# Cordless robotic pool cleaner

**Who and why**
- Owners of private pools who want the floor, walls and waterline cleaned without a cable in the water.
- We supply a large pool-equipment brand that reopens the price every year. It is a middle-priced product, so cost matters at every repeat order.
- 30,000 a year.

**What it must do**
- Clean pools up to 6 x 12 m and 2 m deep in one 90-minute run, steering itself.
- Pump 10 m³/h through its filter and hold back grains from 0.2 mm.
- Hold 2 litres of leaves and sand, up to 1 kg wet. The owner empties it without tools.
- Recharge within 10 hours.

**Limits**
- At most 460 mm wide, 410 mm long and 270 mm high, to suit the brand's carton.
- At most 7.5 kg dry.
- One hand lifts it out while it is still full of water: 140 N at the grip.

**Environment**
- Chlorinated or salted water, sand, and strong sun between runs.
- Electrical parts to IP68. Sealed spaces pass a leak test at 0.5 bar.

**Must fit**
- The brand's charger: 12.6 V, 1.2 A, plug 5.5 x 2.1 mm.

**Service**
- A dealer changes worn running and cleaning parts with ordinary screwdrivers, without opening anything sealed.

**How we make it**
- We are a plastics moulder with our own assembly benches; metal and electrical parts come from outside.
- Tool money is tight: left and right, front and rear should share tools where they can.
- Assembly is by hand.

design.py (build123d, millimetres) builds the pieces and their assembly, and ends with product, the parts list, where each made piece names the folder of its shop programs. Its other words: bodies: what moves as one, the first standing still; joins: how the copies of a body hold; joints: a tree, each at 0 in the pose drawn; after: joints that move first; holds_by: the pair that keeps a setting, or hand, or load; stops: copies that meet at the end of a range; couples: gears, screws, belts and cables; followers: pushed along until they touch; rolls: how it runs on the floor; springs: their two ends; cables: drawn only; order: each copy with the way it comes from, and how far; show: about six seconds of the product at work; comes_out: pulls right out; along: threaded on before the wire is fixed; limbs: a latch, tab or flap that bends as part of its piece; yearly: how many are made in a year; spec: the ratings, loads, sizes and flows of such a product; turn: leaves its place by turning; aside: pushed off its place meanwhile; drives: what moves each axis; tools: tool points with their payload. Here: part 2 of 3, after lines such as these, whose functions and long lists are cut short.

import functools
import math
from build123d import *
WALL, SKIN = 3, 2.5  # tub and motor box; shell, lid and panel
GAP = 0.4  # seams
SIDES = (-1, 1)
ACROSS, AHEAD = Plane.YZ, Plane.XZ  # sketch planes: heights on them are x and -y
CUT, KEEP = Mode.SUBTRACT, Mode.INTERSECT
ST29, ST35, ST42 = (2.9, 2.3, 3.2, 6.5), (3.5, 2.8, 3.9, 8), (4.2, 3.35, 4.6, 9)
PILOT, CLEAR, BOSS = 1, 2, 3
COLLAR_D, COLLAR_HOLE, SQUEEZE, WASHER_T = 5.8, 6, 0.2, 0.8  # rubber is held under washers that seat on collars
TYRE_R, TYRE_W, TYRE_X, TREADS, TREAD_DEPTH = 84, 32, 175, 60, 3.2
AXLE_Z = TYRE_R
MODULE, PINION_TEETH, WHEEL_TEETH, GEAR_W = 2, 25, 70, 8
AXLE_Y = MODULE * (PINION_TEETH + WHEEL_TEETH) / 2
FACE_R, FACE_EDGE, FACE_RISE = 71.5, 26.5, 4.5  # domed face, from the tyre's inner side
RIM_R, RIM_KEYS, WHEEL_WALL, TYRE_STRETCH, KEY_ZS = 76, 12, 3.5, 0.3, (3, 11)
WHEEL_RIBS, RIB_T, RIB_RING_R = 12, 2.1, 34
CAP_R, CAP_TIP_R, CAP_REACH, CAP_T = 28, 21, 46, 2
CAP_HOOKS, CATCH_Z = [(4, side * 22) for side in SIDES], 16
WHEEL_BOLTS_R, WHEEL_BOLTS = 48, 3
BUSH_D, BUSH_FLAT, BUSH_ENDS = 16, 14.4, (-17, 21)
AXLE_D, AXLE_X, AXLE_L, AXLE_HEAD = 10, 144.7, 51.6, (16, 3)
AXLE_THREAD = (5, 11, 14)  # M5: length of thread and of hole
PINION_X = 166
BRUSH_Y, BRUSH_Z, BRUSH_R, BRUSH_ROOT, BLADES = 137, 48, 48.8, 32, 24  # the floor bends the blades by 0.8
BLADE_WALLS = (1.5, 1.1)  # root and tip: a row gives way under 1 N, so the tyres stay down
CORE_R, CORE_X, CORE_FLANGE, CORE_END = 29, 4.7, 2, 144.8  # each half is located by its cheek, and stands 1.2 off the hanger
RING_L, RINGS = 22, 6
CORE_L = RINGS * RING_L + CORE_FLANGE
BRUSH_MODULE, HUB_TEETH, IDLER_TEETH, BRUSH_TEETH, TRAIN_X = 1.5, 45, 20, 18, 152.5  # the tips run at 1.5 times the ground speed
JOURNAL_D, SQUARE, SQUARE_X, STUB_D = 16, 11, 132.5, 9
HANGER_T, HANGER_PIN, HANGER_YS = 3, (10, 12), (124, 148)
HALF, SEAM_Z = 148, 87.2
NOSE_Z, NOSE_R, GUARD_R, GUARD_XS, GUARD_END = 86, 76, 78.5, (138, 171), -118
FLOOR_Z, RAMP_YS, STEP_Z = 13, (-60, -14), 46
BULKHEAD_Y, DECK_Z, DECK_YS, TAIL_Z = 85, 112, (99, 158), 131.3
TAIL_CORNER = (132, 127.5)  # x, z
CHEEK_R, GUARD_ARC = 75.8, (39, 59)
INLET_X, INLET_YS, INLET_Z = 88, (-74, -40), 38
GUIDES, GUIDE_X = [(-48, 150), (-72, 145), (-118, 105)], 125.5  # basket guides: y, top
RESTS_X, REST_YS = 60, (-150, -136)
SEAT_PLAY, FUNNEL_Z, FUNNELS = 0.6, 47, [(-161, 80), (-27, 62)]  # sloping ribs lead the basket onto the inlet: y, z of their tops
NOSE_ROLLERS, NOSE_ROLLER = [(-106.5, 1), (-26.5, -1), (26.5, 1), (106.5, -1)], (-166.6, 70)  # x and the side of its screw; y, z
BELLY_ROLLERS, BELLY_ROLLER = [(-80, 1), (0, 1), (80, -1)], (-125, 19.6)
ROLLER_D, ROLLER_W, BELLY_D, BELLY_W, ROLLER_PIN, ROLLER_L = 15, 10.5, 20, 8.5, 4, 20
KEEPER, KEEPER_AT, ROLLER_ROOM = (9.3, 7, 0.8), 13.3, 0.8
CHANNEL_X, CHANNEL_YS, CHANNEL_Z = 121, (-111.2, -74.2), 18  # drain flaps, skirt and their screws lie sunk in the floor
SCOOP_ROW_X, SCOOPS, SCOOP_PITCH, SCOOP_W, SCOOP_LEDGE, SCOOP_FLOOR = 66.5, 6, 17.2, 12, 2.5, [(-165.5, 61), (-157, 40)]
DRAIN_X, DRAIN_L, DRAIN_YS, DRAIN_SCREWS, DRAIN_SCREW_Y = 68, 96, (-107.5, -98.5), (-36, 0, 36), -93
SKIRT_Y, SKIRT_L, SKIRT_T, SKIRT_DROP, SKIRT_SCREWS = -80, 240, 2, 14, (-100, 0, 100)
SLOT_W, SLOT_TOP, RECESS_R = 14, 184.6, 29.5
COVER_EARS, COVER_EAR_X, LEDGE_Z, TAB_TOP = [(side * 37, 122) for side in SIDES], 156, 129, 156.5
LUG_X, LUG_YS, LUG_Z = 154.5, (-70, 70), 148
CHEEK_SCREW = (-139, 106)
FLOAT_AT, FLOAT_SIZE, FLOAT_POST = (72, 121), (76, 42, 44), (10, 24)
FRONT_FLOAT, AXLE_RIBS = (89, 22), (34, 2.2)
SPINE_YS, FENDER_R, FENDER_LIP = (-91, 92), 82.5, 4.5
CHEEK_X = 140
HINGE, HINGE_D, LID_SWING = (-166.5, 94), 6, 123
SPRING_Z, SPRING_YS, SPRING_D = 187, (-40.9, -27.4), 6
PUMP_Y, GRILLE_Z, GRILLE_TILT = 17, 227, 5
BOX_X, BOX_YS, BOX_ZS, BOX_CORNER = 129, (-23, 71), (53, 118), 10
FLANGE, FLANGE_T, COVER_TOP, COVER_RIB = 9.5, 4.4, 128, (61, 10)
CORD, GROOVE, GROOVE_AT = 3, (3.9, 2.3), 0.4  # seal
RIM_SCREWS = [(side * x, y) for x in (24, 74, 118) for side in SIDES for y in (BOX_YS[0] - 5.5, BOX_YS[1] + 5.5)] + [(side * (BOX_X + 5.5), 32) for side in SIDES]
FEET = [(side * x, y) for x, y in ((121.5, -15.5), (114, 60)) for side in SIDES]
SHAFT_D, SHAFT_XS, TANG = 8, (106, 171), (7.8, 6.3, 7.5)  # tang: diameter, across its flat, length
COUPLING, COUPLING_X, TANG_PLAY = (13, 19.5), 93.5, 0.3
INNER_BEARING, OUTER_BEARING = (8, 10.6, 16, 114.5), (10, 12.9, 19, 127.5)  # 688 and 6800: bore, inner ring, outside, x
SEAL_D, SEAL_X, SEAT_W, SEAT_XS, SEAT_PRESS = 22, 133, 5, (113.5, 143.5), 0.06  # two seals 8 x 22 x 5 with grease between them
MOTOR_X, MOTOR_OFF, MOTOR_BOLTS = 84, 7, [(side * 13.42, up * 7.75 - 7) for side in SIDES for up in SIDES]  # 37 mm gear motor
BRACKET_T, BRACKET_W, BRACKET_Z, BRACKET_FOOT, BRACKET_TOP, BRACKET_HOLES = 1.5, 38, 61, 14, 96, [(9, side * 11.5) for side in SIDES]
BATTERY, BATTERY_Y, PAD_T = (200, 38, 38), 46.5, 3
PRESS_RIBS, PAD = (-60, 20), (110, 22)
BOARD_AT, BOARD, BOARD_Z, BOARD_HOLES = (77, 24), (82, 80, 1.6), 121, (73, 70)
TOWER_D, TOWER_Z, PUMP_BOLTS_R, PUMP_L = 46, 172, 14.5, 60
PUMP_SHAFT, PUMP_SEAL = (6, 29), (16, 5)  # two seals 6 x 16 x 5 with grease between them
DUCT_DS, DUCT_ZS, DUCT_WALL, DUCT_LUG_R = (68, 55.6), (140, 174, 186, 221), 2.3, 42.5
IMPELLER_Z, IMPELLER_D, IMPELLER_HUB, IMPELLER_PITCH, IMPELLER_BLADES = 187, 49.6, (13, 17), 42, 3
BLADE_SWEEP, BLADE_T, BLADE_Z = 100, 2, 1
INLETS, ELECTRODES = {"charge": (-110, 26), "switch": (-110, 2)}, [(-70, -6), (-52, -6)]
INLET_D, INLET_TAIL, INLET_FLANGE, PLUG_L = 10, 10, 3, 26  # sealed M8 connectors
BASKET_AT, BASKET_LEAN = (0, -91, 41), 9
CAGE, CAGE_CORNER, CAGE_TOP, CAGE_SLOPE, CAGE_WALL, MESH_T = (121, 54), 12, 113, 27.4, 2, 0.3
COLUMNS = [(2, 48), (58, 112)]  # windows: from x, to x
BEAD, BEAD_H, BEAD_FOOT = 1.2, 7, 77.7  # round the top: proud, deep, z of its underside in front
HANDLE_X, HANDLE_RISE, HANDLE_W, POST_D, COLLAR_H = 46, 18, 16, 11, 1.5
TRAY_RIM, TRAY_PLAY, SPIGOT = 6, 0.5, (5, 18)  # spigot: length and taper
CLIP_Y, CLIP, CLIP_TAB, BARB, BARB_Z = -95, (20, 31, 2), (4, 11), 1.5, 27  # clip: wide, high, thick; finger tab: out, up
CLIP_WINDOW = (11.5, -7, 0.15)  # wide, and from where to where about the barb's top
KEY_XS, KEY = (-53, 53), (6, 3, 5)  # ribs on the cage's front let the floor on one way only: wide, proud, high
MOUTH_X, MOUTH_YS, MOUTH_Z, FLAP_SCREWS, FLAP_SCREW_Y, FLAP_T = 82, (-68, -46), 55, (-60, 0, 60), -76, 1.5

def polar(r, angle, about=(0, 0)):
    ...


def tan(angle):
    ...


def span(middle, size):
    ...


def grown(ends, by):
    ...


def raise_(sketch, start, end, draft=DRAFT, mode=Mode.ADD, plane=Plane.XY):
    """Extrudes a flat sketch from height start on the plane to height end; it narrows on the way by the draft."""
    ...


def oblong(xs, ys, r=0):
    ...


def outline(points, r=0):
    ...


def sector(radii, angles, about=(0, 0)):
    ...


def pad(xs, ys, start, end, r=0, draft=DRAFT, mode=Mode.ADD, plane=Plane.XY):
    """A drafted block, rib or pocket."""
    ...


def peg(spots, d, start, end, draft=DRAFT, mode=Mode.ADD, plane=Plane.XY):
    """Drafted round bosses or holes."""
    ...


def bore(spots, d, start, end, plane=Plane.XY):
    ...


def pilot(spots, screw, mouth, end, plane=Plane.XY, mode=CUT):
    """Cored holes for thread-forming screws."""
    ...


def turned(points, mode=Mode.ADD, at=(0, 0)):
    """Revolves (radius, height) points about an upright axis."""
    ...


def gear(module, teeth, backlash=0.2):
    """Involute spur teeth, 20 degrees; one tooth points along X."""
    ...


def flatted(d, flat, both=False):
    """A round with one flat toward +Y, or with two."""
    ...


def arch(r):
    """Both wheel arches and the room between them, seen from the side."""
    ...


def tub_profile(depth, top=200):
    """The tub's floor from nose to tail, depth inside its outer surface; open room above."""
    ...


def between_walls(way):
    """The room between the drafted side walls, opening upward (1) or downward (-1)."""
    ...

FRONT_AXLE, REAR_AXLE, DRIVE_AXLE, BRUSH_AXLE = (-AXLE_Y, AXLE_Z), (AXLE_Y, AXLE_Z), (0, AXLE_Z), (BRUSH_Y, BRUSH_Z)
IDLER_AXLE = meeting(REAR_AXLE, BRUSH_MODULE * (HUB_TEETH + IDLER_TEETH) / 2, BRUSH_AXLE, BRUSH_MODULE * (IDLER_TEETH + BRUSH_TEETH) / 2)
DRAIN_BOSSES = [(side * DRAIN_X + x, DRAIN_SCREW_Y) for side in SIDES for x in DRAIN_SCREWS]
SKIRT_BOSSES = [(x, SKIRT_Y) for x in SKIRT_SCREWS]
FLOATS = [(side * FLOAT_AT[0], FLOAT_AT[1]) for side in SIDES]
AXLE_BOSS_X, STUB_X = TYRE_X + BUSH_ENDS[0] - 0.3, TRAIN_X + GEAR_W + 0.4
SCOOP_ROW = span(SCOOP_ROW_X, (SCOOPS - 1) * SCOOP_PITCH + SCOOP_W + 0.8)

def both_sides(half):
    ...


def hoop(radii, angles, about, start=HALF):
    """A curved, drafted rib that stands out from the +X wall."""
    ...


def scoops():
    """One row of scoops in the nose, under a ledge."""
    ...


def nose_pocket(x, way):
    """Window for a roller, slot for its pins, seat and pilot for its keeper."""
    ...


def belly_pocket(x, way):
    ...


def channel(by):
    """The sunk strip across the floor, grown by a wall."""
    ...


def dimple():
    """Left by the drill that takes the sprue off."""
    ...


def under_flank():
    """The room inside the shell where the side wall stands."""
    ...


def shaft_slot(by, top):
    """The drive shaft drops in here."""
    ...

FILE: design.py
def make_chassis():
    with BuildSketch() as side_wall:
        add(arch(FENDER_R - FENDER_LIP - 0.5))
        add([under_flank(), oblong((-180, 180), (0, SEAM_Z))])
        add(tub_profile(0), mode=KEEP)
    with BuildPart() as cheeks:
        peg([REAR_AXLE], 2 * CHEEK_R, -HALF, HALF, 0, plane=ACROSS)
        raise_(tub_profile(0), -HALF, HALF, 0, CUT, ACROSS)
        add(between_walls(-1), mode=CUT)
    with BuildPart() as room:
        raise_(tub_profile(WALL), -HALF, HALF, 0, plane=ACROSS)
        pad((-180, -100), (SEAM_Z, 190), -HALF, HALF, 0, 0, plane=ACROSS)
        pad((120, 180), (TAIL_CORNER[1], 190), -HALF, HALF, 0, 0, plane=ACROSS)
        add(between_walls(1), mode=KEEP)
    with BuildPart() as tail:  # rises to the shell
        pad((DECK_YS[1] - 10, 180), (TAIL_CORNER[1], TAIL_Z), -TAIL_CORNER[0], TAIL_CORNER[0], 0, 0, plane=ACROSS)
        raise_(tub_profile(0), -HALF, HALF, 0, KEEP, ACROSS)
        raise_(tub_profile(WALL), -HALF, HALF, 0, CUT, ACROSS)
    (y0, z0), (y1, z1) = SCOOP_FLOOR
    with BuildPart() as ribs:  # on the +X side
        seat_x = TRAY_XS[1] + CLIP[2] + SEAT_PLAY
        for y, top in GUIDES:  # tall ribs that guide the basket, and close in on its floor
            pad((seat_x - 0.4, HALF + 4), span(y, 1.3 + 2 * top * tan(0.52)), 0, top, 0, 0.52)
            edge = [(seat_x - 1, FUNNEL_Z - 4), (GUIDE_X + 0.5, FUNNEL_Z + 10), (GUIDE_X + 1.5, top - 22), (GUIDE_X + 12, top + 1), (seat_x - 1, top + 1)]
            raise_(outline(edge), -y - 3, -y + 3, 0, CUT, AHEAD)
        for y, (far, top) in zip(grown(TRAY_YS, CLIP[2] + SEAT_PLAY), FUNNELS):
            way = math.copysign(1, far - y)
            with BuildPart():
                pad(span(RESTS_X, 2.6), (y - way * 0.3, far + way * (2 if way > 0 else 12)), FLOOR_Z, top, 0, 0.52)
                raise_(outline([(y, FUNNEL_Z), (far, top + 0.1), (y - way, top + 0.1), (y - way, FUNNEL_Z - 3)]), 0, HALF, 0, CUT, ACROSS)
        pad(span(RESTS_X, 2.2), grown(REST_YS, 2), FLOOR_Z, INLET_Z)
        pad((CHEEK_X + 2.2, HALF), span(CHEEK_SCREW[0], 9), FLOOR_Z, CHEEK_SCREW[1] + 6, 0, 0.55)
        pad((CHEEK_X, CHEEK_X + 2.8), span(HINGE[0], HINGE_D + 0.1), 60, HINGE[1] - HINGE_D / 2 - 0.2)  # carries the lid's pivot
        pad(grown(SCOOP_ROW, 3), (-175, y1 + 3.3), z1 - 6, z0 + SKIN, 0, 1)
        for x, way in NOSE_ROLLERS[2:]:
            pad((x - way * 14, x + way * (KEEPER_AT + 5.5)), (-175, NOSE_ROLLER[0] + 4.6), 50, NOSE_ROLLER[1] + 6)
            hood = ROLLER_D / 2 + ROLLER_ROOM + SKIN  # closes the roller's pocket
            pad(span(x, ROLLER_W + 2 + 2 * SKIN), (-175, NOSE_ROLLER[0] + hood + 0.2), 50, NOSE_ROLLER[1] + hood)
    with BuildPart() as inside:
        pad((-INLET_X, INLET_X), INLET_YS, FLOOR_Z, INLET_Z, 5, 1)
        add(channel(SKIN))
        peg(DRAIN_BOSSES + SKIRT_BOSSES, ST29[BOSS], CHANNEL_Z, CHANNEL_Z + 10)
        peg([spot for spot in FEET if spot[1] < 0], 15, 35, STEP_Z + WALL)
        peg(FEET, ST42[BOSS] + 4.4, STEP_Z + 1, BOX_ZS[0] - 0.5)  # sockets for the motor box's feet
        peg(FLOATS, FLOAT_POST[0], DECK_Z, DECK_Z + WALL + FLOAT_POST[1])
        for x, way in BELLY_ROLLERS:
            pad((x - way * 14, x + way * (KEEPER_AT + 5.5)), span(BELLY_ROLLER[0], 11.4), FLOOR_Z, BELLY_ROLLER[1] + 4.8)
            pad(span(x, BELLY_W + 1.3 + 2 * SKIN), span(BELLY_ROLLER[0], BELLY_D + 1.3 + 2 * SKIN), FLOOR_Z, BELLY_ROLLER[1] + BELLY_D / 2 + ROLLER_ROOM + SKIN)
        add(both_sides(ribs))
        raise_(tub_profile(WALL / 2), -HALF + 1.5, HALF - 1.5, 0, KEEP, ACROSS)
    with BuildPart() as fittings:  # outside the +X wall
        ends = (180 - math.degrees(math.asin((SEAM_Z - NOSE_Z) / GUARD_R)), 270 - math.degrees(math.asin((-AXLE_Y - GUARD_END) / GUARD_R)))
        hoop((NOSE_R - 0.5, GUARD_R), ends, (-AXLE_Y, NOSE_Z), GUARD_XS[0])  # guards over the gears
        hoop((CHEEK_R - SKIN, CHEEK_R), (-100, 70), REAR_AXLE)
        hoop((CHEEK_R - SKIN, CHEEK_R), GUARD_ARC, FRONT_AXLE)
        hoop((CHEEK_R - SKIN, CHEEK_R), [180 - angle for angle in GUARD_ARC[::-1]], REAR_AXLE)
        hoop((RECESS_R, RECESS_R + SKIN), (-128, -52), DRIVE_AXLE)
        peg([FRONT_AXLE, REAR_AXLE], 17, HALF, AXLE_BOSS_X, plane=ACROSS)
        for y, z in (FRONT_AXLE, REAR_AXLE):
            for size in (AXLE_RIBS, AXLE_RIBS[::-1]):
                pad(span(y, size[0]), span(z, size[1]), HALF, AXLE_BOSS_X - 1.5, plane=ACROSS)
        peg([IDLER_AXLE], STUB_D + 3, HALF, TRAIN_X - 0.3, plane=ACROSS)
        peg([IDLER_AXLE], STUB_D, HALF, STUB_X, 0.5, plane=ACROSS)
        peg([BRUSH_AXLE], JOURNAL_D + 6, HALF, TRAIN_X - 0.3, plane=ACROSS)
        peg(COVER_EARS + [CHEEK_SCREW], ST35[BOSS], HALF, COVER_EAR_X, plane=ACROSS)
        for y in LUG_YS:  # forked lugs for the shell's screws
            pad(span(y, 18), (LUG_Z, LUG_Z + WALL), HALF, LUG_X + 5, plane=ACROSS)
            pad((LUG_X - ST35[CLEAR] / 2, LUG_X + 9), span(y, ST35[CLEAR]), LUG_Z - 1, LUG_Z + 4, 1.8, 0, CUT)
    with BuildPart() as openings:  # on the +X side
        raise_(shaft_slot(0, 200), HALF + 1, HALF - 6, 0, plane=ACROSS)
        peg([FRONT_AXLE, REAR_AXLE], AXLE_D - 0.1, HALF - 5, AXLE_BOSS_X, 0, plane=ACROSS)
        peg([BRUSH_AXLE], JOURNAL_D + 0.4, TRAIN_X, HALF - 5, 0.52, plane=ACROSS)
        pilot(COVER_EARS + [CHEEK_SCREW], ST35, COVER_EAR_X, CHEEK_X, ACROSS, Mode.ADD)
        pilot([IDLER_AXLE], ST35, STUB_X, CHEEK_X, ACROSS, Mode.ADD)
        pad(span(DRAIN_X, DRAIN_L), DRAIN_YS, CHANNEL_Z - 1, CHANNEL_Z + WALL + 1, 3)
        add(scoops())
        for x, way in NOSE_ROLLERS[2:]:
            add(nose_pocket(x, way))
    with BuildPart() as chassis:
        raise_(side_wall.sketch, -HALF, HALF, 0, plane=ACROSS)
        add(room.part, mode=CUT)
        add([cheeks.part, tail.part, inside.part, *both_sides(fittings)])
        add([channel(0), dimple(), *both_sides(openings), *[belly_pocket(x, way) for x, way in BELLY_ROLLERS]], mode=CUT)
        pad(grown((-INLET_X, INLET_X), -SKIN), grown(INLET_YS, -SKIN), FLOOR_Z - 1, INLET_Z + 1, 2.5, mode=CUT)
        for spots, t in ((DRAIN_BOSSES, FLAP_T), (SKIRT_BOSSES, SKIRT_T)):
            peg(spots, COLLAR_D, CHANNEL_Z, CHANNEL_Z - t + SQUEEZE, 1)
            pilot(spots, ST29, CHANNEL_Z - t + SQUEEZE, CHANNEL_Z + 8.4)
        peg(FEET, ST42[BOSS] + 1, BOX_ZS[0], STEP_Z + WALL, 5, CUT)
        peg([spot for spot in FEET if spot[1] < 0], 10, 30, STEP_Z, mode=CUT)
        bore(FEET, ST42[CLEAR], STEP_Z - 1, STEP_Z + WALL + 1)
        peg(FLOATS, FLOAT_POST[0] - 4.4, DECK_Z, DECK_Z + FLOAT_POST[1], mode=CUT)
        bore([(0, y) for y in HANGER_YS], ST35[CLEAR], DECK_Z, DECK_Z + WALL)
    return chassis.part


COVER_FACE = [(-30, LEDGE_Z), (-21.5, 103), (21.5, 103), (30, LEDGE_Z)]


def make_slot_cover():
    """Closes the slot over the drive shaft and shields the middle gear; drawn for the +X side."""
    back, face = HALF + 0.1, GUARD_XS[1]
    with BuildPart() as cover:
        raise_(outline(COVER_FACE), back, face, 1, plane=ACROSS)
        peg([DRIVE_AXLE], 2 * RECESS_R + 0.6, face + 1, back - 1, 1, CUT, ACROSS)
        with BuildSketch(mode=Mode.PRIVATE) as hollow:
            add(outline(COVER_FACE))
            offset(amount=-2.2)
            with Locations(DRIVE_AXLE):
                Circle(RECESS_R + 2.2, mode=CUT)
        raise_(hollow.sketch, back, face - SKIN, 1, CUT, ACROSS)
        pad(span(0, 36), (LEDGE_Z - 1, TAB_TOP - 3), back, back + SKIN, 0, 0, plane=ACROSS)
        pad(span(0, 41.4), (TAB_TOP - 6, TAB_TOP), back, back + 3.8, plane=ACROSS)
        for y, z in COVER_EARS:
            pad((math.copysign(27.2, y), y + math.copysign(4.5, y)), span(z, 9), COVER_EAR_X, COVER_EAR_X + SKIN, 1, 0, plane=ACROSS)
        bore(COVER_EARS, ST35[CLEAR], COVER_EAR_X, COVER_EAR_X + SKIN, ACROSS)
        with BuildSketch(mode=Mode.PRIVATE) as tongues:  # fill the slot above and below the cover
            add(oblong((-20, 20), (TAB_TOP - 2, SLOT_TOP + 1)))
            with Locations(DRIVE_AXLE):
                Circle(RECESS_R + 2)
                Circle(SHAFT_D / 2 + 0.6, mode=CUT)
            add(shaft_slot(-0.25, SLOT_TOP), mode=KEEP)
        raise_(tongues.sketch, back, back - 2.2, 0, plane=ACROSS)
    return cover.part


def roller(d, width):
    r, w, pin, end = d / 2, width / 2, ROLLER_PIN / 2, ROLLER_L / 2
    with BuildPart() as wheel:
        with BuildSketch(Plane.XZ):
            with BuildLine():
                Polyline((r - 1, -w), (pin, -w), (pin, 0.4 - end), (pin - 0.4, -end), (0, -end), (0, end), (pin - 0.4, end), (pin, end - 0.4), (pin, w), (r - 1, w))
                ThreePointArc((r - 1, w), (r, 0), (r - 1, -w))
            make_face()
        revolve(axis=Axis.Z)
        for side in SIDES:
            turned([(pin, side * w), (r - 2.8, side * w), (r - 3.1, side * 1.2), (pin + 0.1, side * 1.2)], CUT)  # cored
    return wheel.part


def make_nose_roller():
    return roller(ROLLER_D, ROLLER_W)


def make_belly_roller():
    return roller(BELLY_D, BELLY_W)


def make_roller_keeper():
    """Lies over the roller's pin, toward -X."""
    length, width, t = KEEPER
    with BuildPart() as keeper:
        pad((width / 2 - length, width / 2), span(0, width), 0, t, 1, 0)
        bore([(0, 0)], ST29[CLEAR], 0, t)
    return keeper.part


def make_drain_flap():
    """Suction holds it shut under the floor."""
    with BuildPart() as flap:
        pad(span(0, DRAIN_L + 8), (DRAIN_YS[0] - 3 - DRAIN_SCREW_Y, 5), 0, FLAP_T, 3, 0)
        bore([(x, 0) for x in DRAIN_SCREWS], COLLAR_HOLE, 0, FLAP_T)
    return flap.part


SKIRT_SECTION = [(-7.4, 0), (5.5, 0), (5.5, -SKIRT_T), (-5.8, -SKIRT_T), (-6.2, -SKIRT_DROP), (-7, -SKIRT_DROP)]


def make_skirt():
    """Trails the inlet when the brush leads, and gathers the dirt under it."""
    with BuildPart() as skirt:
        raise_(outline(SKIRT_SECTION), -SKIRT_L / 2, SKIRT_L / 2, 0, plane=ACROSS)
        bore([(x, 0) for x in SKIRT_SCREWS], COLLAR_HOLE, -3, 1)
    return skirt.part


def make_float():
    """Lightens the brush end, which climbs first."""
    with BuildPart() as block:
        pad(span(0, FLOAT_SIZE[0]), span(0, FLOAT_SIZE[1]), 0, FLOAT_SIZE[2], 6, 2)
        fillet(block.faces().sort_by(Axis.Z)[-1].edges(), 3)
        peg([(0, 0)], FLOAT_POST[0] - 0.5, 0, FLOAT_POST[1] + 1, mode=CUT)
    return block.part


def make_front_float():
    """Pushed over the ribs of a front axle's boss, behind the wheel.."""
    d, t = FRONT_FLOAT
    with BuildPart() as ring:
        peg([(0, 0)], d, 0, t, 2)
        fillet(ring.faces().sort_by(Axis.Z)[-1].edges(), 3)
        peg([(0, 0)], AXLE_RIBS[0] - 0.8, 0, t, 1, CUT)
    return ring.part


def dome(depth):
    """All that lies deeper than depth under the wheel's domed face."""
    r = (FACE_R ** 2 + FACE_RISE ** 2) / (2 * FACE_RISE)
    with BuildPart() as body:
        with Locations((0, 0, FACE_EDGE + FACE_RISE - r)):
            Sphere(r - depth, rotation=(90, 90, 0))
    return body.part


def cap_plan(by):
    lean = math.degrees(math.acos((CAP_R - CAP_TIP_R) / CAP_REACH))
    hub = [polar(CAP_R + by, a) for a in (lean, 180, -lean)]
    tip = [polar(CAP_TIP_R + by, a, (CAP_REACH, 0)) for a in (-lean, 0, lean)]
    with BuildSketch(mode=Mode.PRIVATE) as sketch:
        with BuildLine():
            ThreePointArc(*hub)
            Line(hub[2], tip[0])
            ThreePointArc(*tip)
            Line(tip[2], hub[0])
        make_face()
    return sketch.sketch


WHEEL_BOSSES = [polar(WHEEL_BOLTS_R, 60 + 360 * k / WHEEL_BOLTS) for k in range(WHEEL_BOLTS)]
CAP_FLOOR = CAP_T + 0.1 + SKIN
CAP_RELIEF_Z = 28.7


def rim_keys(by, mode):
    """Studs on the rim, which drive the tyre and keep it from working off."""
    with BuildSketch(mode=Mode.PRIVATE) as keys:
        with PolarLocations(RIM_R, RIM_KEYS, 15):
            Rectangle(2.8, 6 + by)
    raise_(keys.sketch, KEY_ZS[0] - by, KEY_ZS[1] + by, mode=mode)


def make_wheel():
    """Z is the axle, outward from the tyre's inner side; the cap points along X."""
    with BuildPart() as recess:
        raise_(cap_plan(GAP), 15, 40, 0)
        add(dome(CAP_T + 0.1), mode=CUT)
    with BuildPart() as floor:
        raise_(cap_plan(GAP + SKIN), 15, 40, 0)
        add(dome(CAP_FLOOR), mode=CUT)
    with BuildPart() as hollow:
        peg([(0, 0)], 2 * (RIM_R - WHEEL_WALL), 0, 35)
        add(dome(WHEEL_WALL), mode=KEEP)
        add(floor.part, mode=CUT)
        peg([(0, 0)], BUSH_D + 6.6, 30, 0, mode=CUT)
        peg(WHEEL_BOSSES, ST35[BOSS] + 0.4, 30, 0, mode=CUT)
        for k in range(WHEEL_RIBS):  # every other rib ends at the ring; all stop short of the gear, to let the air out
            raise_(Rot(0, 0, 360 * k / WHEEL_RIBS) * oblong((RIB_RING_R if k % 2 else 8, RIM_R), span(0, RIB_T)), 30, 1.5, 0.55, CUT)
        turned([(RIB_RING_R + side * (RIB_T / 2 - lean), z) for side, lean, z in ((-1, 0, 30), (-1, 0.3, 3), (1, 0.3, 3), (1, 0, 30))], CUT)
        for x, y in CAP_HOOKS:  # the cap's barbs catch under these walls
            pad(span(x, 8.6), (y + math.copysign(0.13, y), y + math.copysign(2.3, y)), 27, CATCH_Z + 0.2, mode=CUT)
    with BuildPart() as wheel:
        for end in (0, 35):
            peg([(0, 0)], 2 * RIM_R, KEY_ZS[0], end)
        rim_keys(0, Mode.ADD)
        add(dome(0), mode=KEEP)
        add([recess.part, hollow.part], mode=CUT)
        peg([(0, 0)], 17.4, 35, BUSH_ENDS[1] - 0.5, mode=CUT)  # well for the axle's washer and screw
        peg([(0, 0)], BUSH_D + 0.1, 0, 30, 0.5, CUT)
        pilot(WHEEL_BOSSES, ST35, 0, 25.4)
        for x, y in CAP_HOOKS:
            pad(span(x, 9), (y - math.copysign(2.6, y), y + math.copysign(0.15, y)), 24, 32, 0, 0, CUT)
    return wheel.part


def make_hub_cap():
    with BuildPart() as marks:
        with BuildSketch(Plane.XY.offset(20)):
            add(Face(Wire.make_circle(22.5), [Wire.make_circle(21.3)]))
            for r in (28, 34, 40):  # thumb grip
                add(sector((r, r + 1.4), (-900 / r, 900 / r)))
        extrude(amount=20)
        add(dome(0.35), mode=CUT)
    with BuildPart() as cap:
        raise_(cap_plan(0), 15, 40, 0)
        add(dome(0), mode=KEEP)
        add([dome(CAP_T), marks.part], mode=CUT)
        for x, y in CAP_HOOKS:
            hook = [(0, 29.2), (-1.5, 29.2), (-1.2, CATCH_Z - 3), (-0.3, CATCH_Z - 3), (0.85, CATCH_Z - 0.9), (0.85, CATCH_Z - 0.2), (0.6, CATCH_Z + 0.1), (0, CATCH_Z + 0.1)]
            raise_(outline([(y + math.copysign(1, y) * v, z) for v, z in hook]), x - 4, x + 4, 0, plane=ACROSS)
            pad(span(x, 8.4), (CATCH_Z + 1, CAP_RELIEF_Z), -math.copysign(30, y), -y, 0, mode=CUT, plane=AHEAD)  # lets the slide out
    return cap.part


def make_tyre():
    """As moulded; the rim stretches it to its running size."""
    step, crest = 360 / TREADS, TYRE_R - TYRE_STRETCH
    ribs = [polar(r, step * (k + part)) for k in range(TREADS) for r, part in ((crest - TREAD_DEPTH, -0.36), (crest, -0.07), (crest, 0.07), (crest - TREAD_DEPTH, 0.36))]
    with BuildPart() as tyre:
        raise_(outline(ribs), 0, TYRE_W, 0.55)
        peg([(0, 0)], 2 * (RIM_R - TYRE_STRETCH), 0, FACE_EDGE + 0.1, mode=CUT)
        rim_keys(0.1, CUT)
        peg([(0, 0)], 2 * FACE_R + 1, TYRE_W, FACE_EDGE, 5, CUT)
    return tyre.part


def make_wheel_gear():
    """Ring gear, web and the bush that runs on the axle; Z as on the wheel."""
    root = MODULE * (WHEEL_TEETH / 2 - 1.25)
    with BuildPart() as wheel:
        raise_(gear(MODULE, WHEEL_TEETH), -GEAR_W, 0, 0)
        peg([(0, 0)], 2 * (root - WALL), -GEAR_W, -WHEEL_WALL, 2, CUT)
        peg([(0, 0)], BUSH_D, 0, BUSH_ENDS[1], 0.5)
        raise_(flatted(BUSH_D + 0.2, BUSH_FLAT + 0.2, True), -WHEEL_WALL, BUSH_ENDS[0], 0.5)  # carries the hub gear
        bore([(0, 0)], AXLE_D + 0.25, *BUSH_ENDS)
        chamfer(wheel.faces().sort_by(Axis.Z)[0].inner_wires()[0].edges(), 0.5)
        bore(WHEEL_BOSSES, ST35[CLEAR], -WHEEL_WALL, 0)
        bore([polar(WHEEL_BOLTS_R, 360 * k / WHEEL_BOLTS) for k in range(WHEEL_BOLTS)], 12, -WHEEL_WALL, 0)  # let the air out
    return wheel.part


def make_axle():
    """Z from under the head. Knurled into the chassis, tapped M5.."""
    r, (head_d, head_h), (d, thread_l, hole_l) = AXLE_D / 2, AXLE_HEAD, AXLE_THREAD
    with BuildPart() as axle:
        turned([(0, -head_h), (head_d / 2 - 0.5, -head_h), (head_d / 2, 0.5 - head_h), (head_d / 2, 0), (r, 0), (r, AXLE_L - 0.5), (r - 0.5, AXLE_L), (0, AXLE_L)])
        turned([(x, AXLE_L - depth) for x, depth in ((0, 0), (d / 2, 0), (d / 2, thread_l), (2.1, thread_l), (2.1, hole_l), (0, hole_l + 1.2))], CUT)
    return axle.part


def make_middle_gear():
    """Z outward from the inner side of the teeth."""
    end = SHAFT_XS[1] - PINION_X
    with BuildPart() as pinion:
        raise_(gear(MODULE, PINION_TEETH), 0, GEAR_W, 0)
        turned([(7.5, GEAR_W), (19.8, GEAR_W), (19.5, GEAR_W - 2), (7.8, GEAR_W - 2)], CUT)
        turned([(7, 0), (19.8, 0), (19.5, 3), (7.1, 3)], CUT)
        peg([(0, 0)], 14, 0, -8)
        raise_(flatted(SHAFT_D + 0.28, SHAFT_D - 0.72), -8, end, 0.52, CUT)
        bore([(0, 0)], 4.3, end, GEAR_W)
    return pinion.part


def make_hub_gear():
    with BuildPart() as wheel:
        raise_(gear(BRUSH_MODULE, HUB_TEETH), 0, GEAR_W, 0)
        peg([(0, 0)], BRUSH_MODULE * (HUB_TEETH - 6), 0, GEAR_W - SKIN, 2, CUT)
        peg([(0, 0)], BUSH_D + 5.4, GEAR_W, TYRE_X - WHEEL_WALL - TRAIN_X)
        raise_(flatted(BUSH_D + 0.15, BUSH_FLAT + 0.15, True), TYRE_X - WHEEL_WALL - TRAIN_X, GEAR_W - SKIN, 0.5, CUT)
    return wheel.part


def make_idler():
    with BuildPart() as idler:
        raise_(gear(BRUSH_MODULE, IDLER_TEETH), 0, GEAR_W, 0)
        bore([(0, 0)], STUB_D + 0.3, 0, GEAR_W)
        turned([(7.2, 0), (10.8, 0), (10.6, GEAR_W - SKIN), (7.4, GEAR_W - SKIN)], CUT)
    return idler.part


def make_brush_pinion():
    """Gear, journal and the square that turns the brush.."""
    with BuildPart() as pinion:
        raise_(gear(BRUSH_MODULE, BRUSH_TEETH), 0, GEAR_W, 0)
        peg([(0, 0)], JOURNAL_D + 0.1, 0, CORE_END - TRAIN_X, 0.5)
        pad(span(0, SQUARE), span(0, SQUARE), CORE_END - TRAIN_X, SQUARE_X - TRAIN_X, 1, 0.5)
        peg([(0, 0)], 17, GEAR_W, SKIN, 2, CUT)
        peg([(0, 0)], 10, SKIN, CORE_END - TRAIN_X + SKIN, mode=CUT)
        peg([(0, 0)], 7.4, 0, SQUARE_X - TRAIN_X + SKIN, mode=CUT)
        bore([(0, 0)], ST35[CLEAR], SQUARE_X - TRAIN_X, 0)
    return pinion.part


CORE_BORE, CORE_KEY = 2 * (CORE_R - WALL), (2.4, 1.3)


def make_brush_core():
    """Z outward from the open inner end.."""
    socket = SQUARE_X - CORE_X
    with BuildPart() as core:
        turned([(0, 0), (CORE_R, 0), (CORE_R, CORE_L - CORE_FLANGE), (BRUSH_ROOT, CORE_L - CORE_FLANGE + 0.15), (BRUSH_ROOT, CORE_L), (0, CORE_L)])
        pad(span(0, 2 * (CORE_R + CORE_KEY[1])), span(0, CORE_KEY[0]), 0, CORE_L - 1, 0, 0)
        peg([(0, 0)], CORE_BORE, 0, CORE_L - SKIN, 0.52, CUT)
        pad(span(0, SQUARE + 5), span(0, SQUARE + 5), CORE_L - SKIN, socket - SKIN, 3)
        peg([(0, 0)], JOURNAL_D + 3.4, CORE_L, CORE_END - CORE_X)  # bears on the cheek
        peg([(0, 0)], ST35[BOSS], socket - SKIN, socket - 15)
        pad(span(0, SQUARE + 0.1), span(0, SQUARE + 0.1), CORE_END - CORE_X, socket, 1, 0.5, CUT)
        pilot([(0, 0)], ST35, socket, socket - 15)
        bore([polar(20, 90 * k) for k in range(4)], 7, CORE_L - SKIN, CORE_L)  # let the air out
    return core.part


def make_brush_end():
    """Pressed into the core's inner end; runs on the hanger's pin."""
    with BuildPart() as end:
        peg([(0, 0)], 2 * BRUSH_ROOT, 0, -CORE_FLANGE, 0)
        peg([(0, 0)], CORE_BORE + 0.08, 0, 8, 0.52)
        peg([(0, 0)], CORE_BORE - 4, 8, 0, 1, CUT)
        peg([(0, 0)], HANGER_PIN[0] + 5, 0, HANGER_PIN[1] - CORE_FLANGE)
        peg([(0, 0)], HANGER_PIN[0] + 0.3, -CORE_FLANGE, HANGER_PIN[1], 0.52, CUT)
    return end.part


def make_blade_ring():
    """One width of the brush; the slits between its tongues are the gaps from ring to ring."""
    root, tip = [t / 2 for t in BLADE_WALLS]
    with BuildPart() as ring:
        peg([(0, 0)], 2 * BRUSH_ROOT + 0.2, 0, RING_L, 0.55)
        for k in range(BLADES):
            raise_(Rot(0, 0, 360 * k / BLADES) * outline([(BRUSH_ROOT - 1, -root), (BRUSH_R, -tip), (BRUSH_R, tip), (BRUSH_ROOT - 1, root)]), 0, RING_L - 0.6, 0.55)
        peg([(0, 0)], 2 * CORE_R + 0.3, RING_L, 0, 0.52, CUT)
        pad(span(0, 2 * (CORE_R + CORE_KEY[1]) + 0.5), span(0, CORE_KEY[0] + 0.5), RING_L, 0, 0, 0.52, CUT)
    return ring.part


def make_brush_hanger():
    """The brush's middle bearing, hung from the deck; X, Y of the piece are y, z from the brush's axis."""
    top, ys = DECK_Z - BRUSH_Z, [y - BRUSH_Y for y in HANGER_YS]
    up = Plane((0, 0, 0), (1, 0, 0), (0, 1, 0))
    with BuildPart() as hanger:
        with BuildSketch():
            Circle(BRUSH_ROOT)
            add(outline([(-24, 20), (-4, 20), (ys[1], top - 12), (ys[1], top), (ys[0], top)]))
        extrude(amount=HANGER_T / 2, both=True)
        for side in SIDES:
            peg([(0, 0)], HANGER_PIN[0], 0, side * (HANGER_T / 2 + HANGER_PIN[1]), 0.5)
            peg([(0, 0)], HANGER_PIN[0] - 4.6, side * (HANGER_T / 2 + HANGER_PIN[1]), side * 1.5, 1, CUT)
        peg([(y, 0) for y in ys], ST35[BOSS], top, top - 13.5, 0, plane=up)
        pilot([(y, 0) for y in ys], ST35, top, top - 11.5, up)
    return hanger.part


BOX_XS = (-BOX_X, BOX_X)
BOX_FLOOR = BOX_ZS[0] + WALL
BRACKET_POSTS = [(side * (MOTOR_X + x), y) for side in SIDES for x, y in BRACKET_HOLES]
BOARD_POSTS = [(BOARD_AT[0] + a * BOARD_HOLES[0] / 2, BOARD_AT[1] + b * BOARD_HOLES[1] / 2) for a in SIDES for b in SIDES]
DUCT_POSTS = [polar(DUCT_LUG_R, 45 + 90 * k, (0, PUMP_Y)) for k in range(4)]
PUMP_BOLTS = [(side * PUMP_BOLTS_R, PUMP_Y) for side in SIDES]
PUMP_SEAL_Z = TOWER_Z + WALL + 0.5
INNER_SEAT, OUTER_SEAT = INNER_BEARING[2] + 0.02, OUTER_BEARING[2] - SEAT_PRESS  # the inner bearing floats
PEDESTAL_FOOT = (SEAT_XS[0] - 0.3, BOX_FLOOR - 1)  # x, z


def box_plan(by):
    return oblong(grown(BOX_XS, by), grown(BOX_YS, by), BOX_CORNER + by)

def make_motor_box():
    top, (_, _, inner_d, _), (_, _, outer_d, outer_x) = BOX_ZS[1], INNER_BEARING, OUTER_BEARING
    r = inner_d / 2 + WALL
    with BuildPart() as pedestal:  # carries the inner bearing
        peg([DRIVE_AXLE], 2 * r, SEAT_XS[0] - 1, BOX_X - 1.5, 0, plane=ACROSS)
        pad((SEAT_XS[0] - 1, BOX_X - 1.5), span(0, 2 * r + 0.7), BOX_FLOOR - 1, AXLE_Z)
        pad((PEDESTAL_FOOT[0], BOX_X + 1), span(0, 4 * r), PEDESTAL_FOOT[1], top, mode=KEEP)
    with BuildPart() as hollow:
        pad((PEDESTAL_FOOT[0] + WALL, BOX_X - WALL - 0.5), span(0, inner_d), BOX_ZS[0], AXLE_Z - 3, 1, 1)
        bore([DRIVE_AXLE], 2 * r, SEAT_XS[0], BOX_X, ACROSS)
    with BuildPart() as box:
        raise_(box_plan(0), top, BOX_ZS[0])
        raise_(box_plan(FLANGE), top, top - FLANGE_T, 1)
        peg(RIM_SCREWS, ST35[BOSS] - 0.4, top - FLANGE_T, top - 13)
        for side in SIDES:
            peg([DRIVE_AXLE], SEAL_D + 5.4, side * (BOX_X - 2), side * SEAT_XS[1], plane=ACROSS)
        raise_(box_plan(-WALL), top, BOX_FLOOR, mode=CUT)
        add(both_sides(pedestal))
        add(both_sides(hollow), mode=CUT)
        with BuildSketch(Plane.XY.offset(top)):
            add(box_plan(GROOVE_AT + GROOVE[0] / 2))
            add(box_plan(GROOVE_AT - GROOVE[0] / 2), mode=CUT)
        extrude(amount=-GROOVE[1], mode=CUT)
        pilot(RIM_SCREWS, ST35, top, top - 11)
        for side in SIDES:
            peg([DRIVE_AXLE], SEAL_D - 0.1, side * SEAT_XS[1], side * SEAL_X, 0.52, CUT, ACROSS)
            peg([DRIVE_AXLE], outer_d + 0.6, side * SEAL_X, side * (SEAL_X - 0.8), 25, CUT, ACROSS)
            bore([DRIVE_AXLE], OUTER_SEAT, side * SEAL_X, side * outer_x, ACROSS)
            peg([DRIVE_AXLE], outer_d - 0.2, side * outer_x, side * (outer_x - 1.4), 59, CUT, ACROSS)  # shoulder, at the drill's angle
            bore([DRIVE_AXLE], INNER_SEAT, side * outer_x, side * (SEAT_XS[0] - 1), ACROSS)
            pad(span(0, 34), (AXLE_Z + 18, top - FLANGE_T + 0.12), side * (BOX_X + FLANGE), side * BOX_X, mode=CUT, plane=ACROSS)  # draft for the slide
            peg([DRIVE_AXLE], SEAL_D + 0.6, side * SEAT_XS[1], side * (SEAT_XS[1] - 0.8), 25, CUT, ACROSS)
            pad(span(side * (BATTERY[0] / 2 + 1.7), 2.2), span(BATTERY_Y, 20), BOX_FLOOR, BOX_FLOOR + 16)  # battery cradle
        for x in (-75, -25, 25, 75):
            pad(span(x, 2.2), (BATTERY_Y - BATTERY[1] / 2 - 6.4, BATTERY_Y - BATTERY[1] / 2 - 0.2), BOX_FLOOR, BOX_FLOOR + 9)
            pad(span(x, 2.2), (BATTERY_Y + BATTERY[1] / 2 + 0.2, BOX_YS[1] - WALL), BOX_FLOOR, BOX_FLOOR + 16)
        peg(FEET, ST42[BOSS], BOX_ZS[0], STEP_Z + WALL)
        peg(FEET, ST42[BOSS], BOX_FLOOR, BOX_FLOOR + 9.5)
        pilot(FEET, ST42, STEP_Z + WALL, BOX_FLOOR + 7)
        peg(BRACKET_POSTS, ST29[BOSS] + 0.5, BOX_FLOOR, BRACKET_Z)
        peg(BRACKET_POSTS, ST29[BOSS] + 0.5, BOX_ZS[0], BOX_ZS[0] - 2.8)
        pilot(BRACKET_POSTS, ST29, BRACKET_Z, BRACKET_Z - 8.7)
    return box.part


def make_box_cover():
    seat, inner = BOX_ZS[1], COVER_TOP - WALL
    seal_z, mouth = PUMP_SEAL_Z, PUMP_SEAL_Z + 2 * PUMP_SEAL[1] + 0.4
    with BuildPart() as cover:
        raise_(box_plan(FLANGE), seat, seat + 4, 1)
        raise_(box_plan(0), seat + 4, COVER_TOP, 3)
        peg(RIM_SCREWS, ST35[BOSS] - 0.6, seat + 4, seat + 5, 0)
        raise_(box_plan(-WALL - 0.3), seat + 2, seat - 2, 2)  # spigot
        raise_(box_plan(-WALL - 2), seat - 2, inner, 2, CUT)
        peg([(0, PUMP_Y)], TOWER_D, COVER_TOP, TOWER_Z + WALL)  # holds the pump motor
        peg([(0, PUMP_Y)], PUMP_SEAL[0] + 5, TOWER_Z + WALL, mouth)
        peg([(0, PUMP_Y)], TOWER_D - 2 * WALL, inner, TOWER_Z, mode=CUT)
        peg([(0, PUMP_Y)], PUMP_SEAL[0] - 0.05, mouth, seal_z, 0.52, CUT)
        peg([(0, PUMP_Y)], PUMP_SEAL[0] + 0.5, mouth, mouth - 0.8, 25, CUT)
        peg([(0, PUMP_Y)], 13.15, TOWER_Z, seal_z, mode=CUT)
        bore(PUMP_BOLTS, 3.3, TOWER_Z, TOWER_Z + WALL)
        peg(DUCT_POSTS, ST35[BOSS] + 0.2, COVER_TOP, DUCT_ZS[0])
        pilot(DUCT_POSTS, ST35, DUCT_ZS[0], COVER_TOP - 0.5)
        peg(BOARD_POSTS, ST29[BOSS], inner, BOARD_Z)
        peg(BOARD_POSTS, ST29[BOSS], COVER_TOP, COVER_TOP + 3.7)
        pilot(BOARD_POSTS, ST29, BOARD_Z, BOARD_Z + 8.6)
        for side in SIDES:  # ribs against the water's pressure
            pad(span(side * COVER_RIB[0], 2.2), grown(BOX_YS, -1), COVER_TOP, COVER_TOP + COVER_RIB[1])
        for x in PRESS_RIBS:  # press the battery into its cradle
            for size in ((2.2, 16), (16, 2.2)):
                pad(span(x, size[0]), span(BATTERY_Y + 2, size[1]), inner, BOX_FLOOR + BATTERY[2] + 2 * PAD_T - 0.9)
        bore(INLETS.values(), INLET_D + 0.2, inner, COVER_TOP)
        bore(ELECTRODES, 4.2, inner, COVER_TOP)
        peg(RIM_SCREWS, ST35[CLEAR] + 0.1, seat + 5, seat, mode=CUT)
    return cover.part


def make_cord_seal():
    """The O-ring, drawn as it lies in its groove, where it is squeezed by 23%.."""
    with BuildPart() as seal:
        with BuildSketch(Plane.YZ):
            with Locations((BOX_YS[0] - GROOVE_AT, 0)):
                Ellipse(GROOVE[0] / 2 - 0.15, CORD / 2 - 0.2)
        sweep(path=box_plan(GROOVE_AT).face().outer_wire())
    return seal.part


def make_motor_bracket():
    """X outward from the motor's face, Z as in the robot.."""
    t = BRACKET_T
    with BuildPart() as bracket:
        raise_(outline([(0, BRACKET_TOP), (0, BRACKET_Z), (BRACKET_FOOT, BRACKET_Z), (BRACKET_FOOT, BRACKET_Z + t), (t, BRACKET_Z + t), (t, BRACKET_TOP)]),
               -BRACKET_W / 2, BRACKET_W / 2, 0, plane=AHEAD)
        for corner, r in (((0, 0, BRACKET_Z), 2 * t), ((t, 0, BRACKET_Z + t), t)):
            fillet(bracket.edges().filter_by(Axis.Y).sort_by_distance(corner)[0], r)
        bore([DRIVE_AXLE], 12.3, 0, t, ACROSS)
        bore([(y, AXLE_Z + z) for y, z in MOTOR_BOLTS], 3.4, 0, t, ACROSS)
        bore(BRACKET_HOLES, ST29[CLEAR], BRACKET_Z, BRACKET_Z + t)
    return bracket.part


SHAFT_L, SHAFT_FLAT_L, SHAFT_THREAD = SHAFT_XS[1] - SHAFT_XS[0], 13.5, (4, 9, 3.3, 12.5)  # M4: thread and drilled hole, each across and deep
# Diameter, and where it ends: tang, inner seat, its shoulder, collar, outer seat, and the track of the seals, which passes freely through the outer bearing
SHAFT_STEPS = [(d, x - SHAFT_XS[0]) for d, x in (
    (TANG[0], SHAFT_XS[0] + TANG[2]), (INNER_BEARING[0], INNER_BEARING[3] + SEAT_W), (INNER_BEARING[1] - 0.2, OUTER_BEARING[3] - 2.5), (OUTER_BEARING[1] - 0.4, OUTER_BEARING[3]),
    (OUTER_BEARING[0], OUTER_BEARING[3] + SEAT_W + 0.3), (SHAFT_D, SHAFT_XS[1]))]
SHAFT_CHAMFERS = (0.5, 0.3, 0.7)  # tang, outer seat, gear's end


def make_drive_shaft():
    """Z outward from the tang."""
    r, (tang_d, tang_flat, tang_l), (d, thread_l, hole_d, hole_l) = SHAFT_D / 2, TANG, SHAFT_THREAD
    starts = [0] + [z for _, z in SHAFT_STEPS]
    with BuildPart() as shaft:
        turned([(0, 0), *[(step_d / 2, z) for (step_d, end), start in zip(SHAFT_STEPS, starts) for z in (start, end)], (0, SHAFT_L)])
        for z, size in zip((0, SHAFT_STEPS[4][1], SHAFT_L), SHAFT_CHAMFERS):
            chamfer(shaft.edges().filter_by(GeomType.CIRCLE).filter_by_position(Axis.Z, z - 0.01, z + 0.01).sort_by(SortBy.RADIUS)[-1], size)
        turned([(x, SHAFT_L - depth) for x, depth in ((0, 0), (d / 2, 0), (d / 2, thread_l), (hole_d / 2, thread_l), (hole_d / 2, hole_l - 1), (0, hole_l))], CUT)
        pad((-r, r), (r - 1, r + 1), SHAFT_L - SHAFT_FLAT_L, SHAFT_L, 0, 0, CUT)
        pad((-r, r), (tang_flat - tang_d / 2, r + 1), 0, tang_l, 0, 0, CUT)
    return shaft.part


MOTOR_BORE, TANG_BORE = (6.1, 5.6), (TANG[0] + TANG_PLAY, TANG[1] + TANG_PLAY)  # diameter, across the flat


def make_coupling():
    """Lies loose on the flats of motor and drive shaft, so that only torque reaches the gearbox.."""
    d, length = COUPLING
    with BuildPart() as sleeve:
        peg([(0, 0)], d, 0, length, 0)
        raise_(flatted(*MOTOR_BORE), 0, length, 0, CUT)
        raise_(flatted(*TANG_BORE), length - TANG[2], length, 0, CUT)
    return sleeve.part


def make_duct():
    (wide, narrow), (z0, z1, z2, z3), t = [d / 2 for d in DUCT_DS], DUCT_ZS, DUCT_WALL
    with BuildPart() as duct:
        turned([(wide, z0), (wide - 0.4, z1), (narrow + 0.4, z2), (narrow, z3), (narrow - t, z3), (narrow + 0.4 - t, z2 - 1), (wide - 0.4 - t, z1 - 1), (wide - t, z0)])
        with BuildSketch(Plane.XY.offset(z0)):
            with PolarLocations(DUCT_LUG_R, len(DUCT_POSTS), 45):
                SlotCenterPoint((-6, 0), (0, 0), 11)
                Circle(ST35[CLEAR] / 2, mode=CUT)
            Circle(wide - 1, mode=CUT)
        extrude(amount=WALL)
    return duct.part


def screwed(radii, zs, sweep):
    """A radial strip swept along the impeller's left-hand helix: turning anticlockwise, it lifts the water, and drag tightens its screw."""
    rise = IMPELLER_PITCH * sweep / 360
    return Solid.sweep(AHEAD * oblong(radii, zs).face(), Edge.make_helix(IMPELLER_PITCH, rise, radii[1], center=(0, 0, zs[0]), lefthand=True), is_frenet=True)


def make_impeller():
    (hub_d, hub_h), shaft_end = IMPELLER_HUB, TOWER_Z + PUMP_SHAFT[1] - IMPELLER_Z
    with BuildPart() as impeller:
        turned([(0, 0), (hub_d / 2 - 0.1, 0), (hub_d / 2, hub_h / 2), (hub_d / 2 - 0.1, hub_h - 1.5), (hub_d / 2 - 1.5, hub_h), (0, hub_h)])
        with PolarLocations(0, IMPELLER_BLADES):
            add(screwed((hub_d / 2 - 1, IMPELLER_D / 2), (BLADE_Z, BLADE_Z + BLADE_T), BLADE_SWEEP))
        raise_(flatted(PUMP_SHAFT[0] + 0.3, PUMP_SHAFT[0] - 0.2), 0, shaft_end, 0.52, CUT)
        bore([(0, 0)], 3.2, 0, hub_h)
    return impeller.part


def make_battery_pad():
    with BuildPart() as foam:
        pad(span(0, PAD[0]), span(0, PAD[1]), 0, PAD_T, 2, 0)
    return foam.part


def make_main_board():
    with BuildPart() as board:
        pad(span(0, BOARD[0]), span(0, BOARD[1]), 0, BOARD[2], 3, 0)
        bore([(a * BOARD_HOLES[0] / 2, b * BOARD_HOLES[1] / 2) for a in SIDES for b in SIDES], 3.2, 0, BOARD[2])
    return board.part


def cage_top(depth=0):
    return Plane((0, 0, CAGE_TOP), (1, 0, 0), (0, -tan(CAGE_SLOPE), 1)).offset(-depth)


CAGE_FOOT = Plane((0, 0, 0), (1, 0, 0), (0, tan(BASKET_LEAN), 1))  # level once the cage leans


@functools.cache
def cage_body(depth, below=0):
    with BuildPart() as body:
        pad(span(0, 2 * (CAGE[0] - depth) + 0.6), span(0, 2 * (CAGE[1] - depth) + 0.6), -22, 170, CAGE_CORNER - depth, 0.8)
        split(bisect_by=cage_top(depth), keep=Keep.BOTTOM)
        fillet(body.faces().sort_by(Axis.Z)[-1].edges(), 5 - depth)
        split(bisect_by=CAGE_FOOT.offset(-below), keep=Keep.TOP)
    return body.part


HANDLE_POSTS = [(side * HANDLE_X, 0) for side in SIDES]
CAGE_COLUMNS = [(side * a, side * b) for a, b in COLUMNS for side in SIDES]


def make_basket_frame():
    roof = lambda y: CAGE_TOP + y * tan(CAGE_SLOPE)
    foot = lambda y: -y * tan(BASKET_LEAN)
    with BuildPart() as bead:
        add(cage_body(-BEAD))
        split(bisect_by=cage_top(BEAD_H), keep=Keep.TOP)
        split(bisect_by=Plane.XY.offset(BEAD_FOOT), keep=Keep.TOP)
        split(bisect_by=cage_top(-0.6), keep=Keep.BOTTOM)
        pad(span(0, 2 * CAGE[0] - 12), span(0, 2 * CAGE[1] - 11), 170, 60, CAGE_CORNER - 6, 0, CUT)
    with BuildPart() as collars:
        peg(HANDLE_POSTS, POST_D + 4, CAGE_TOP - 8, CAGE_TOP + 8)
        split(bisect_by=cage_top(1), keep=Keep.TOP)
        split(bisect_by=cage_top(-COLLAR_H), keep=Keep.BOTTOM)
    with BuildPart() as keys:
        for x in KEY_XS:
            pad(span(x, KEY[0]), (-CAGE[1] - KEY[1], 1 - CAGE[1]), 0, foot(-CAGE[1]) + KEY[2], 0, 2)
        split(bisect_by=CAGE_FOOT, keep=Keep.TOP)
    with BuildPart() as frame:
        add([cage_body(0), bead.part, collars.part, keys.part])
        add(cage_body(CAGE_WALL, 1), mode=CUT)
        for xs in CAGE_COLUMNS:
            for side in SIDES:
                pad(xs, (side * 8, side * (CAGE[1] - 8)), roof(side * 26) - 16, roof(side * 26) + 16, 2, 0, CUT)  # eight windows in the top
                low, high = foot(side * CAGE[1]) + 11, roof(side * CAGE[1]) - 13
                rows = [(low, high)] if side < 0 else [(low, (low + high) / 2 - 3), ((low + high) / 2 + 3, high)]
                for zs in rows:
                    pad((xs[0], min(max(xs[1], 13.5 - CAGE[0]), CAGE[0] - 13.5)), zs, -side * (CAGE[1] - 4.5), -side * (CAGE[1] + 2), 2, 0, CUT, AHEAD)
        for side in SIDES:
            for a, b in ((-40, -7), (7, 40)):
                raise_(outline([(a, 24), (b, 24), (b, roof(b) - 12), (a, roof(a) - 12)], 2), side * (CAGE[0] - 4.5), side * (CAGE[0] + 1), 0, CUT, ACROSS)
            tip = TRAY_XS[1] + 0.25 + BARB  # the floor's clips catch here
            barb = [(CAGE[0] - 1, BARB_Z - 7), (tip, BARB_Z - 0.8), (tip, BARB_Z), (CAGE[0] - 1, BARB_Z)]
            raise_(outline([(side * x, z) for x, z in barb]), *span(BASKET_AT[1] - CLIP_Y, CLIP[0] / 2), 0, plane=AHEAD.rotated((-BASKET_LEAN, 0, 0)))
        bore(HANDLE_POSTS, 7.1, CAGE_TOP - 6, CAGE_TOP + 8)
    return frame.part


def make_filter_mesh():
    with BuildPart() as mesh:
        add(cage_body(CAGE_WALL))
        add(cage_body(CAGE_WALL + MESH_T, 1), mode=CUT)
    return mesh.part


def make_basket_handle():
    with BuildPart() as handle:
        pad(span(0, 2 * HANDLE_X + HANDLE_W - 2), span(0, HANDLE_W - 1.5), CAGE_TOP, CAGE_TOP + 40, 6, 0.6)
        split(bisect_by=cage_top(-HANDLE_RISE), keep=Keep.BOTTOM)
        fillet(handle.faces().sort_by(Axis.Z)[-1].edges(), 1.5)
        split(bisect_by=cage_top(4.2 - HANDLE_RISE), keep=Keep.TOP)
        with BuildPart() as posts:
            peg(HANDLE_POSTS, POST_D, CAGE_TOP + 25, CAGE_TOP - 5)
            split(bisect_by=cage_top(2 - HANDLE_RISE), keep=Keep.BOTTOM)
            split(bisect_by=cage_top(-COLLAR_H), keep=Keep.TOP)
        with BuildPart() as pilots:
            peg(HANDLE_POSTS, 7.1, CAGE_TOP + 7, CAGE_TOP - 6)
            split(bisect_by=cage_top(CAGE_WALL - 0.2), keep=Keep.TOP)
        peg(HANDLE_POSTS, 4.6, CAGE_TOP - 6, CAGE_TOP + 15, mode=CUT)
    return handle.part


FLAP_POSTS = [(x, FLAP_SCREW_Y) for x in FLAP_SCREWS]
CAGE_YS = span(BASKET_AT[1], 2 * CAGE[1] / math.cos(math.radians(BASKET_LEAN)))
TRAY_XS, TRAY_YS = span(0, 2 * (CAGE[0] + TRAY_PLAY)), (CAGE_YS[0] - 1.4, CAGE_YS[1] + 0.4)  # inside the rim; the cage leans over its front


def clip_line(out):
    """A clip from its root to the tip of its tab, so far outside its inner face: x, z."""
    x, top = TRAY_XS[1] + out, BASKET_AT[2]
    lean = lambda z: (1 - 2 * out / CLIP[2]) * z * tan(0.52)
    return [(x + lean(z) + more, top + TRAY_RIM + z) for more, z in ((0, 0), (0, CLIP[1] - TRAY_RIM), (CLIP_TAB[0], CLIP[1] - TRAY_RIM + CLIP_TAB[1]))]


def key_notches():
    with BuildPart() as notches:
        for x in KEY_XS:
            pad(span(x, KEY[0] + 2), (TRAY_YS[0] - 5, TRAY_YS[0] + 1), BASKET_AT[2] + TRAY_RIM, BASKET_AT[2], 0, 3)
    return notches.part


def make_basket_floor():
    """Clips on under the cage."""
    top, (clip_w, _, clip_t), xs, ys = BASKET_AT[2], CLIP, TRAY_XS, TRAY_YS
    back = CAGE[0] - CAGE_WALL - MESH_T - 0.3
    with BuildPart() as clip:
        pad((xs[1] - 1, xs[1] + 10), span(CLIP_Y, clip_w), top + TRAY_RIM, top + 50)
        raise_(outline(clip_line(0) + clip_line(clip_t)[::-1]), 0, 200, 0, KEEP, AHEAD)
        pad(span(CLIP_Y, CLIP_WINDOW[0]), [top + BARB_Z + z for z in CLIP_WINDOW[1:]], xs[1] - 0.5, xs[1] + 4, 0, 0, CUT, ACROSS)
    with BuildPart() as backing:  # stands behind the barb, so that a thumb on the cage can't free it
        pad((back - 14, back), span(CLIP_Y, 2.2), top, top + BARB_Z + 4, 0, 0.8)
        raise_(outline([(back - 13, top), (back + 1, top), (back + 1, top + BARB_Z - 4), (back - 3, top + BARB_Z + 3), (back - 5, top + BARB_Z + 3)]), 0, 200, 0, KEEP, AHEAD)
    with BuildPart() as floor:
        pad(grown(xs, clip_t), grown(ys, clip_t), top + TRAY_RIM, INLET_Z, CAGE_CORNER + clip_t)
        pad(xs, ys, top + TRAY_RIM, top, CAGE_CORNER - 0.5, mode=CUT)
        add(key_notches(), mode=CUT)
        add(both_sides(clip) + both_sides(backing))
        pad(grown((-MOUTH_X, MOUTH_X), 2), grown(MOUTH_YS, 2), top, MOUTH_Z, 4)
        pad(grown((-MOUTH_X, MOUTH_X), 2.6), grown(MOUTH_YS, 2.6), INLET_Z, INLET_Z - SPIGOT[0], 4, SPIGOT[1])  # enters the inlet
        pad((-MOUTH_X, MOUTH_X), MOUTH_YS, INLET_Z - SPIGOT[0], MOUTH_Z, 2, mode=CUT)
        peg(FLAP_POSTS, ST29[BOSS] + 1, top, MOUTH_Z)
        peg(FLAP_POSTS, COLLAR_D, MOUTH_Z, MOUTH_Z + FLAP_T - SQUEEZE, 1)
        pilot(FLAP_POSTS, ST29, MOUTH_Z + FLAP_T - SQUEEZE, top - 0.5)
    return floor.part


def make_inlet_flap():
    """Keeps the dirt in when the pump stops.."""
    with BuildPart() as flap:
        pad(grown((-MOUTH_X, MOUTH_X), 3), (-5, MOUTH_YS[1] + 2.5 - FLAP_SCREW_Y), 0, FLAP_T, 3, 0)
        bore([(x, 0) for x in FLAP_SCREWS], COLLAR_HOLE, 0, FLAP_T)
    return flap.part


def make_latch_spring():
    with BuildPart() as spring:
        peg([(0, 0)], SPRING_D, 0, SPRING_YS[1] - SPRING_YS[0] - 0.2, 0)
        bore([(0, 0)], SPRING_D - 1.1, 0, 20)
    return spring.part


# Bought parts
def pan_screw(d, length, head_d, head_h, point):
    with BuildPart() as screw:
        turned([(0, -length), (d / 2 - (0.4 if point > d / 2 else 0.11) * d, -length), (d / 2, point - length), (d / 2, 0), (head_d / 2, 0), (head_d / 2, 0.55 * head_h), (0.33 * head_d, head_h), (0, head_h)])
        for size in ((0.55 * head_d, 0.2 * d), (0.2 * d, 0.55 * head_d)):
            pad(span(0, size[0]), span(0, size[1]), head_h, 0.4 * head_h, 0, 0, CUT)
    return screw.part


def tapping_screw(d, length):
    return pan_screw(d, length, 1.9 * d, 0.83 * d, 0.8 * d)


def machine_screw(d, length):
    return pan_screw(d, length, *{3: (5.6, 2.4), 4: (8, 3.1), 5: (9.5, 3.7)}[d], 0.12 * d)


def tube(bore_d, d, length):
    with BuildPart() as ring:
        peg([(0, 0)], d, 0, length, 0)
        if bore_d:
            bore([(0, 0)], bore_d, 0, length)
    return ring.part


def nut(d, flats, height):
    with BuildPart() as hexagon:
        with BuildSketch():
            RegularPolygon(flats / 2, 6, major_radius=False)
            Circle(d / 2, mode=CUT)
        extrude(amount=height)
    return hexagon.part


def shaft_seal(d, outer, w):
    r, h = d / 2, (outer - d) / 2
    ring = [(0.93, 0), (1, 0.1), (1, 0.9), (0.93, 1), (0.76, 1), (0.72, 0.95), (0.72, 0.28)]
    lip = [(0.3, 0.28), (0.25, 0.42), (0.36, 0.6), (0.36, 0.88), (0.3, 0.95), (0.23, 0.95), (0, 0.72), (0.205, 0.28), (0.22, 0)]
    with BuildPart() as seal:
        turned([(r + a * h, b * w) for a, b in ring] + [(r + a * w, b * w) for a, b in lip])
    return seal.part


def bearing_rings(d, ring_d, outer_d, _):
    return tube(d, ring_d, SEAT_W), tube(ring_d + 0.1, outer_d, SEAT_W)


def make_gear_motor():
    middle = (0, -MOTOR_OFF)
    with BuildPart() as motor:
        peg([middle], 37, 0, -24, 0)
        peg([middle], 34.5, -24, -54.8, 0)
        fillet(motor.faces().sort_by(Axis.Z)[0].edges(), 2)
        peg([(0, 0)], 12, 0, 6, 0)
        peg([middle], 10, -54.8, -57.3, 0)
        bore([(0, 0)], 6.06, -6, 6)
        bore(MOTOR_BOLTS, 3, -3, 0)
        for side in SIDES:
            pad(span(side * 11, 0.5), span(-MOTOR_OFF, 3), -54.8, -60.8, 0, 0)  # terminals
    return motor.part


def make_gear_motor_shaft():
    with BuildPart() as shaft:
        turned([(0, -5.9), (3, -5.9), (3, 20.5), (2.5, 21), (0, 21)])
        pad((-3, 3), (2.5, 4), 9, 21, 0, 0, CUT)
    return shaft.part


def make_pump_motor():
    with BuildPart() as motor:
        peg([(0, 0)], 38, 0, -PUMP_L, 0)
        fillet(motor.edges().filter_by(GeomType.CIRCLE), 1)
        peg([(0, 0)], 13, 0, 3, 0)
        peg([(0, 0)], 13, -PUMP_L, -PUMP_L - 3, 0)
        bore([(0, 0)], PUMP_SHAFT[0] + 0.06, -12, 3)
        bore([(side * PUMP_BOLTS_R, 0) for side in SIDES], 3, -5, 0)
        for side in SIDES:
            pad(span(0, 3), span(side * 13, 0.5), -PUMP_L, -PUMP_L - 6, 0, 0)  # terminals
    return motor.part
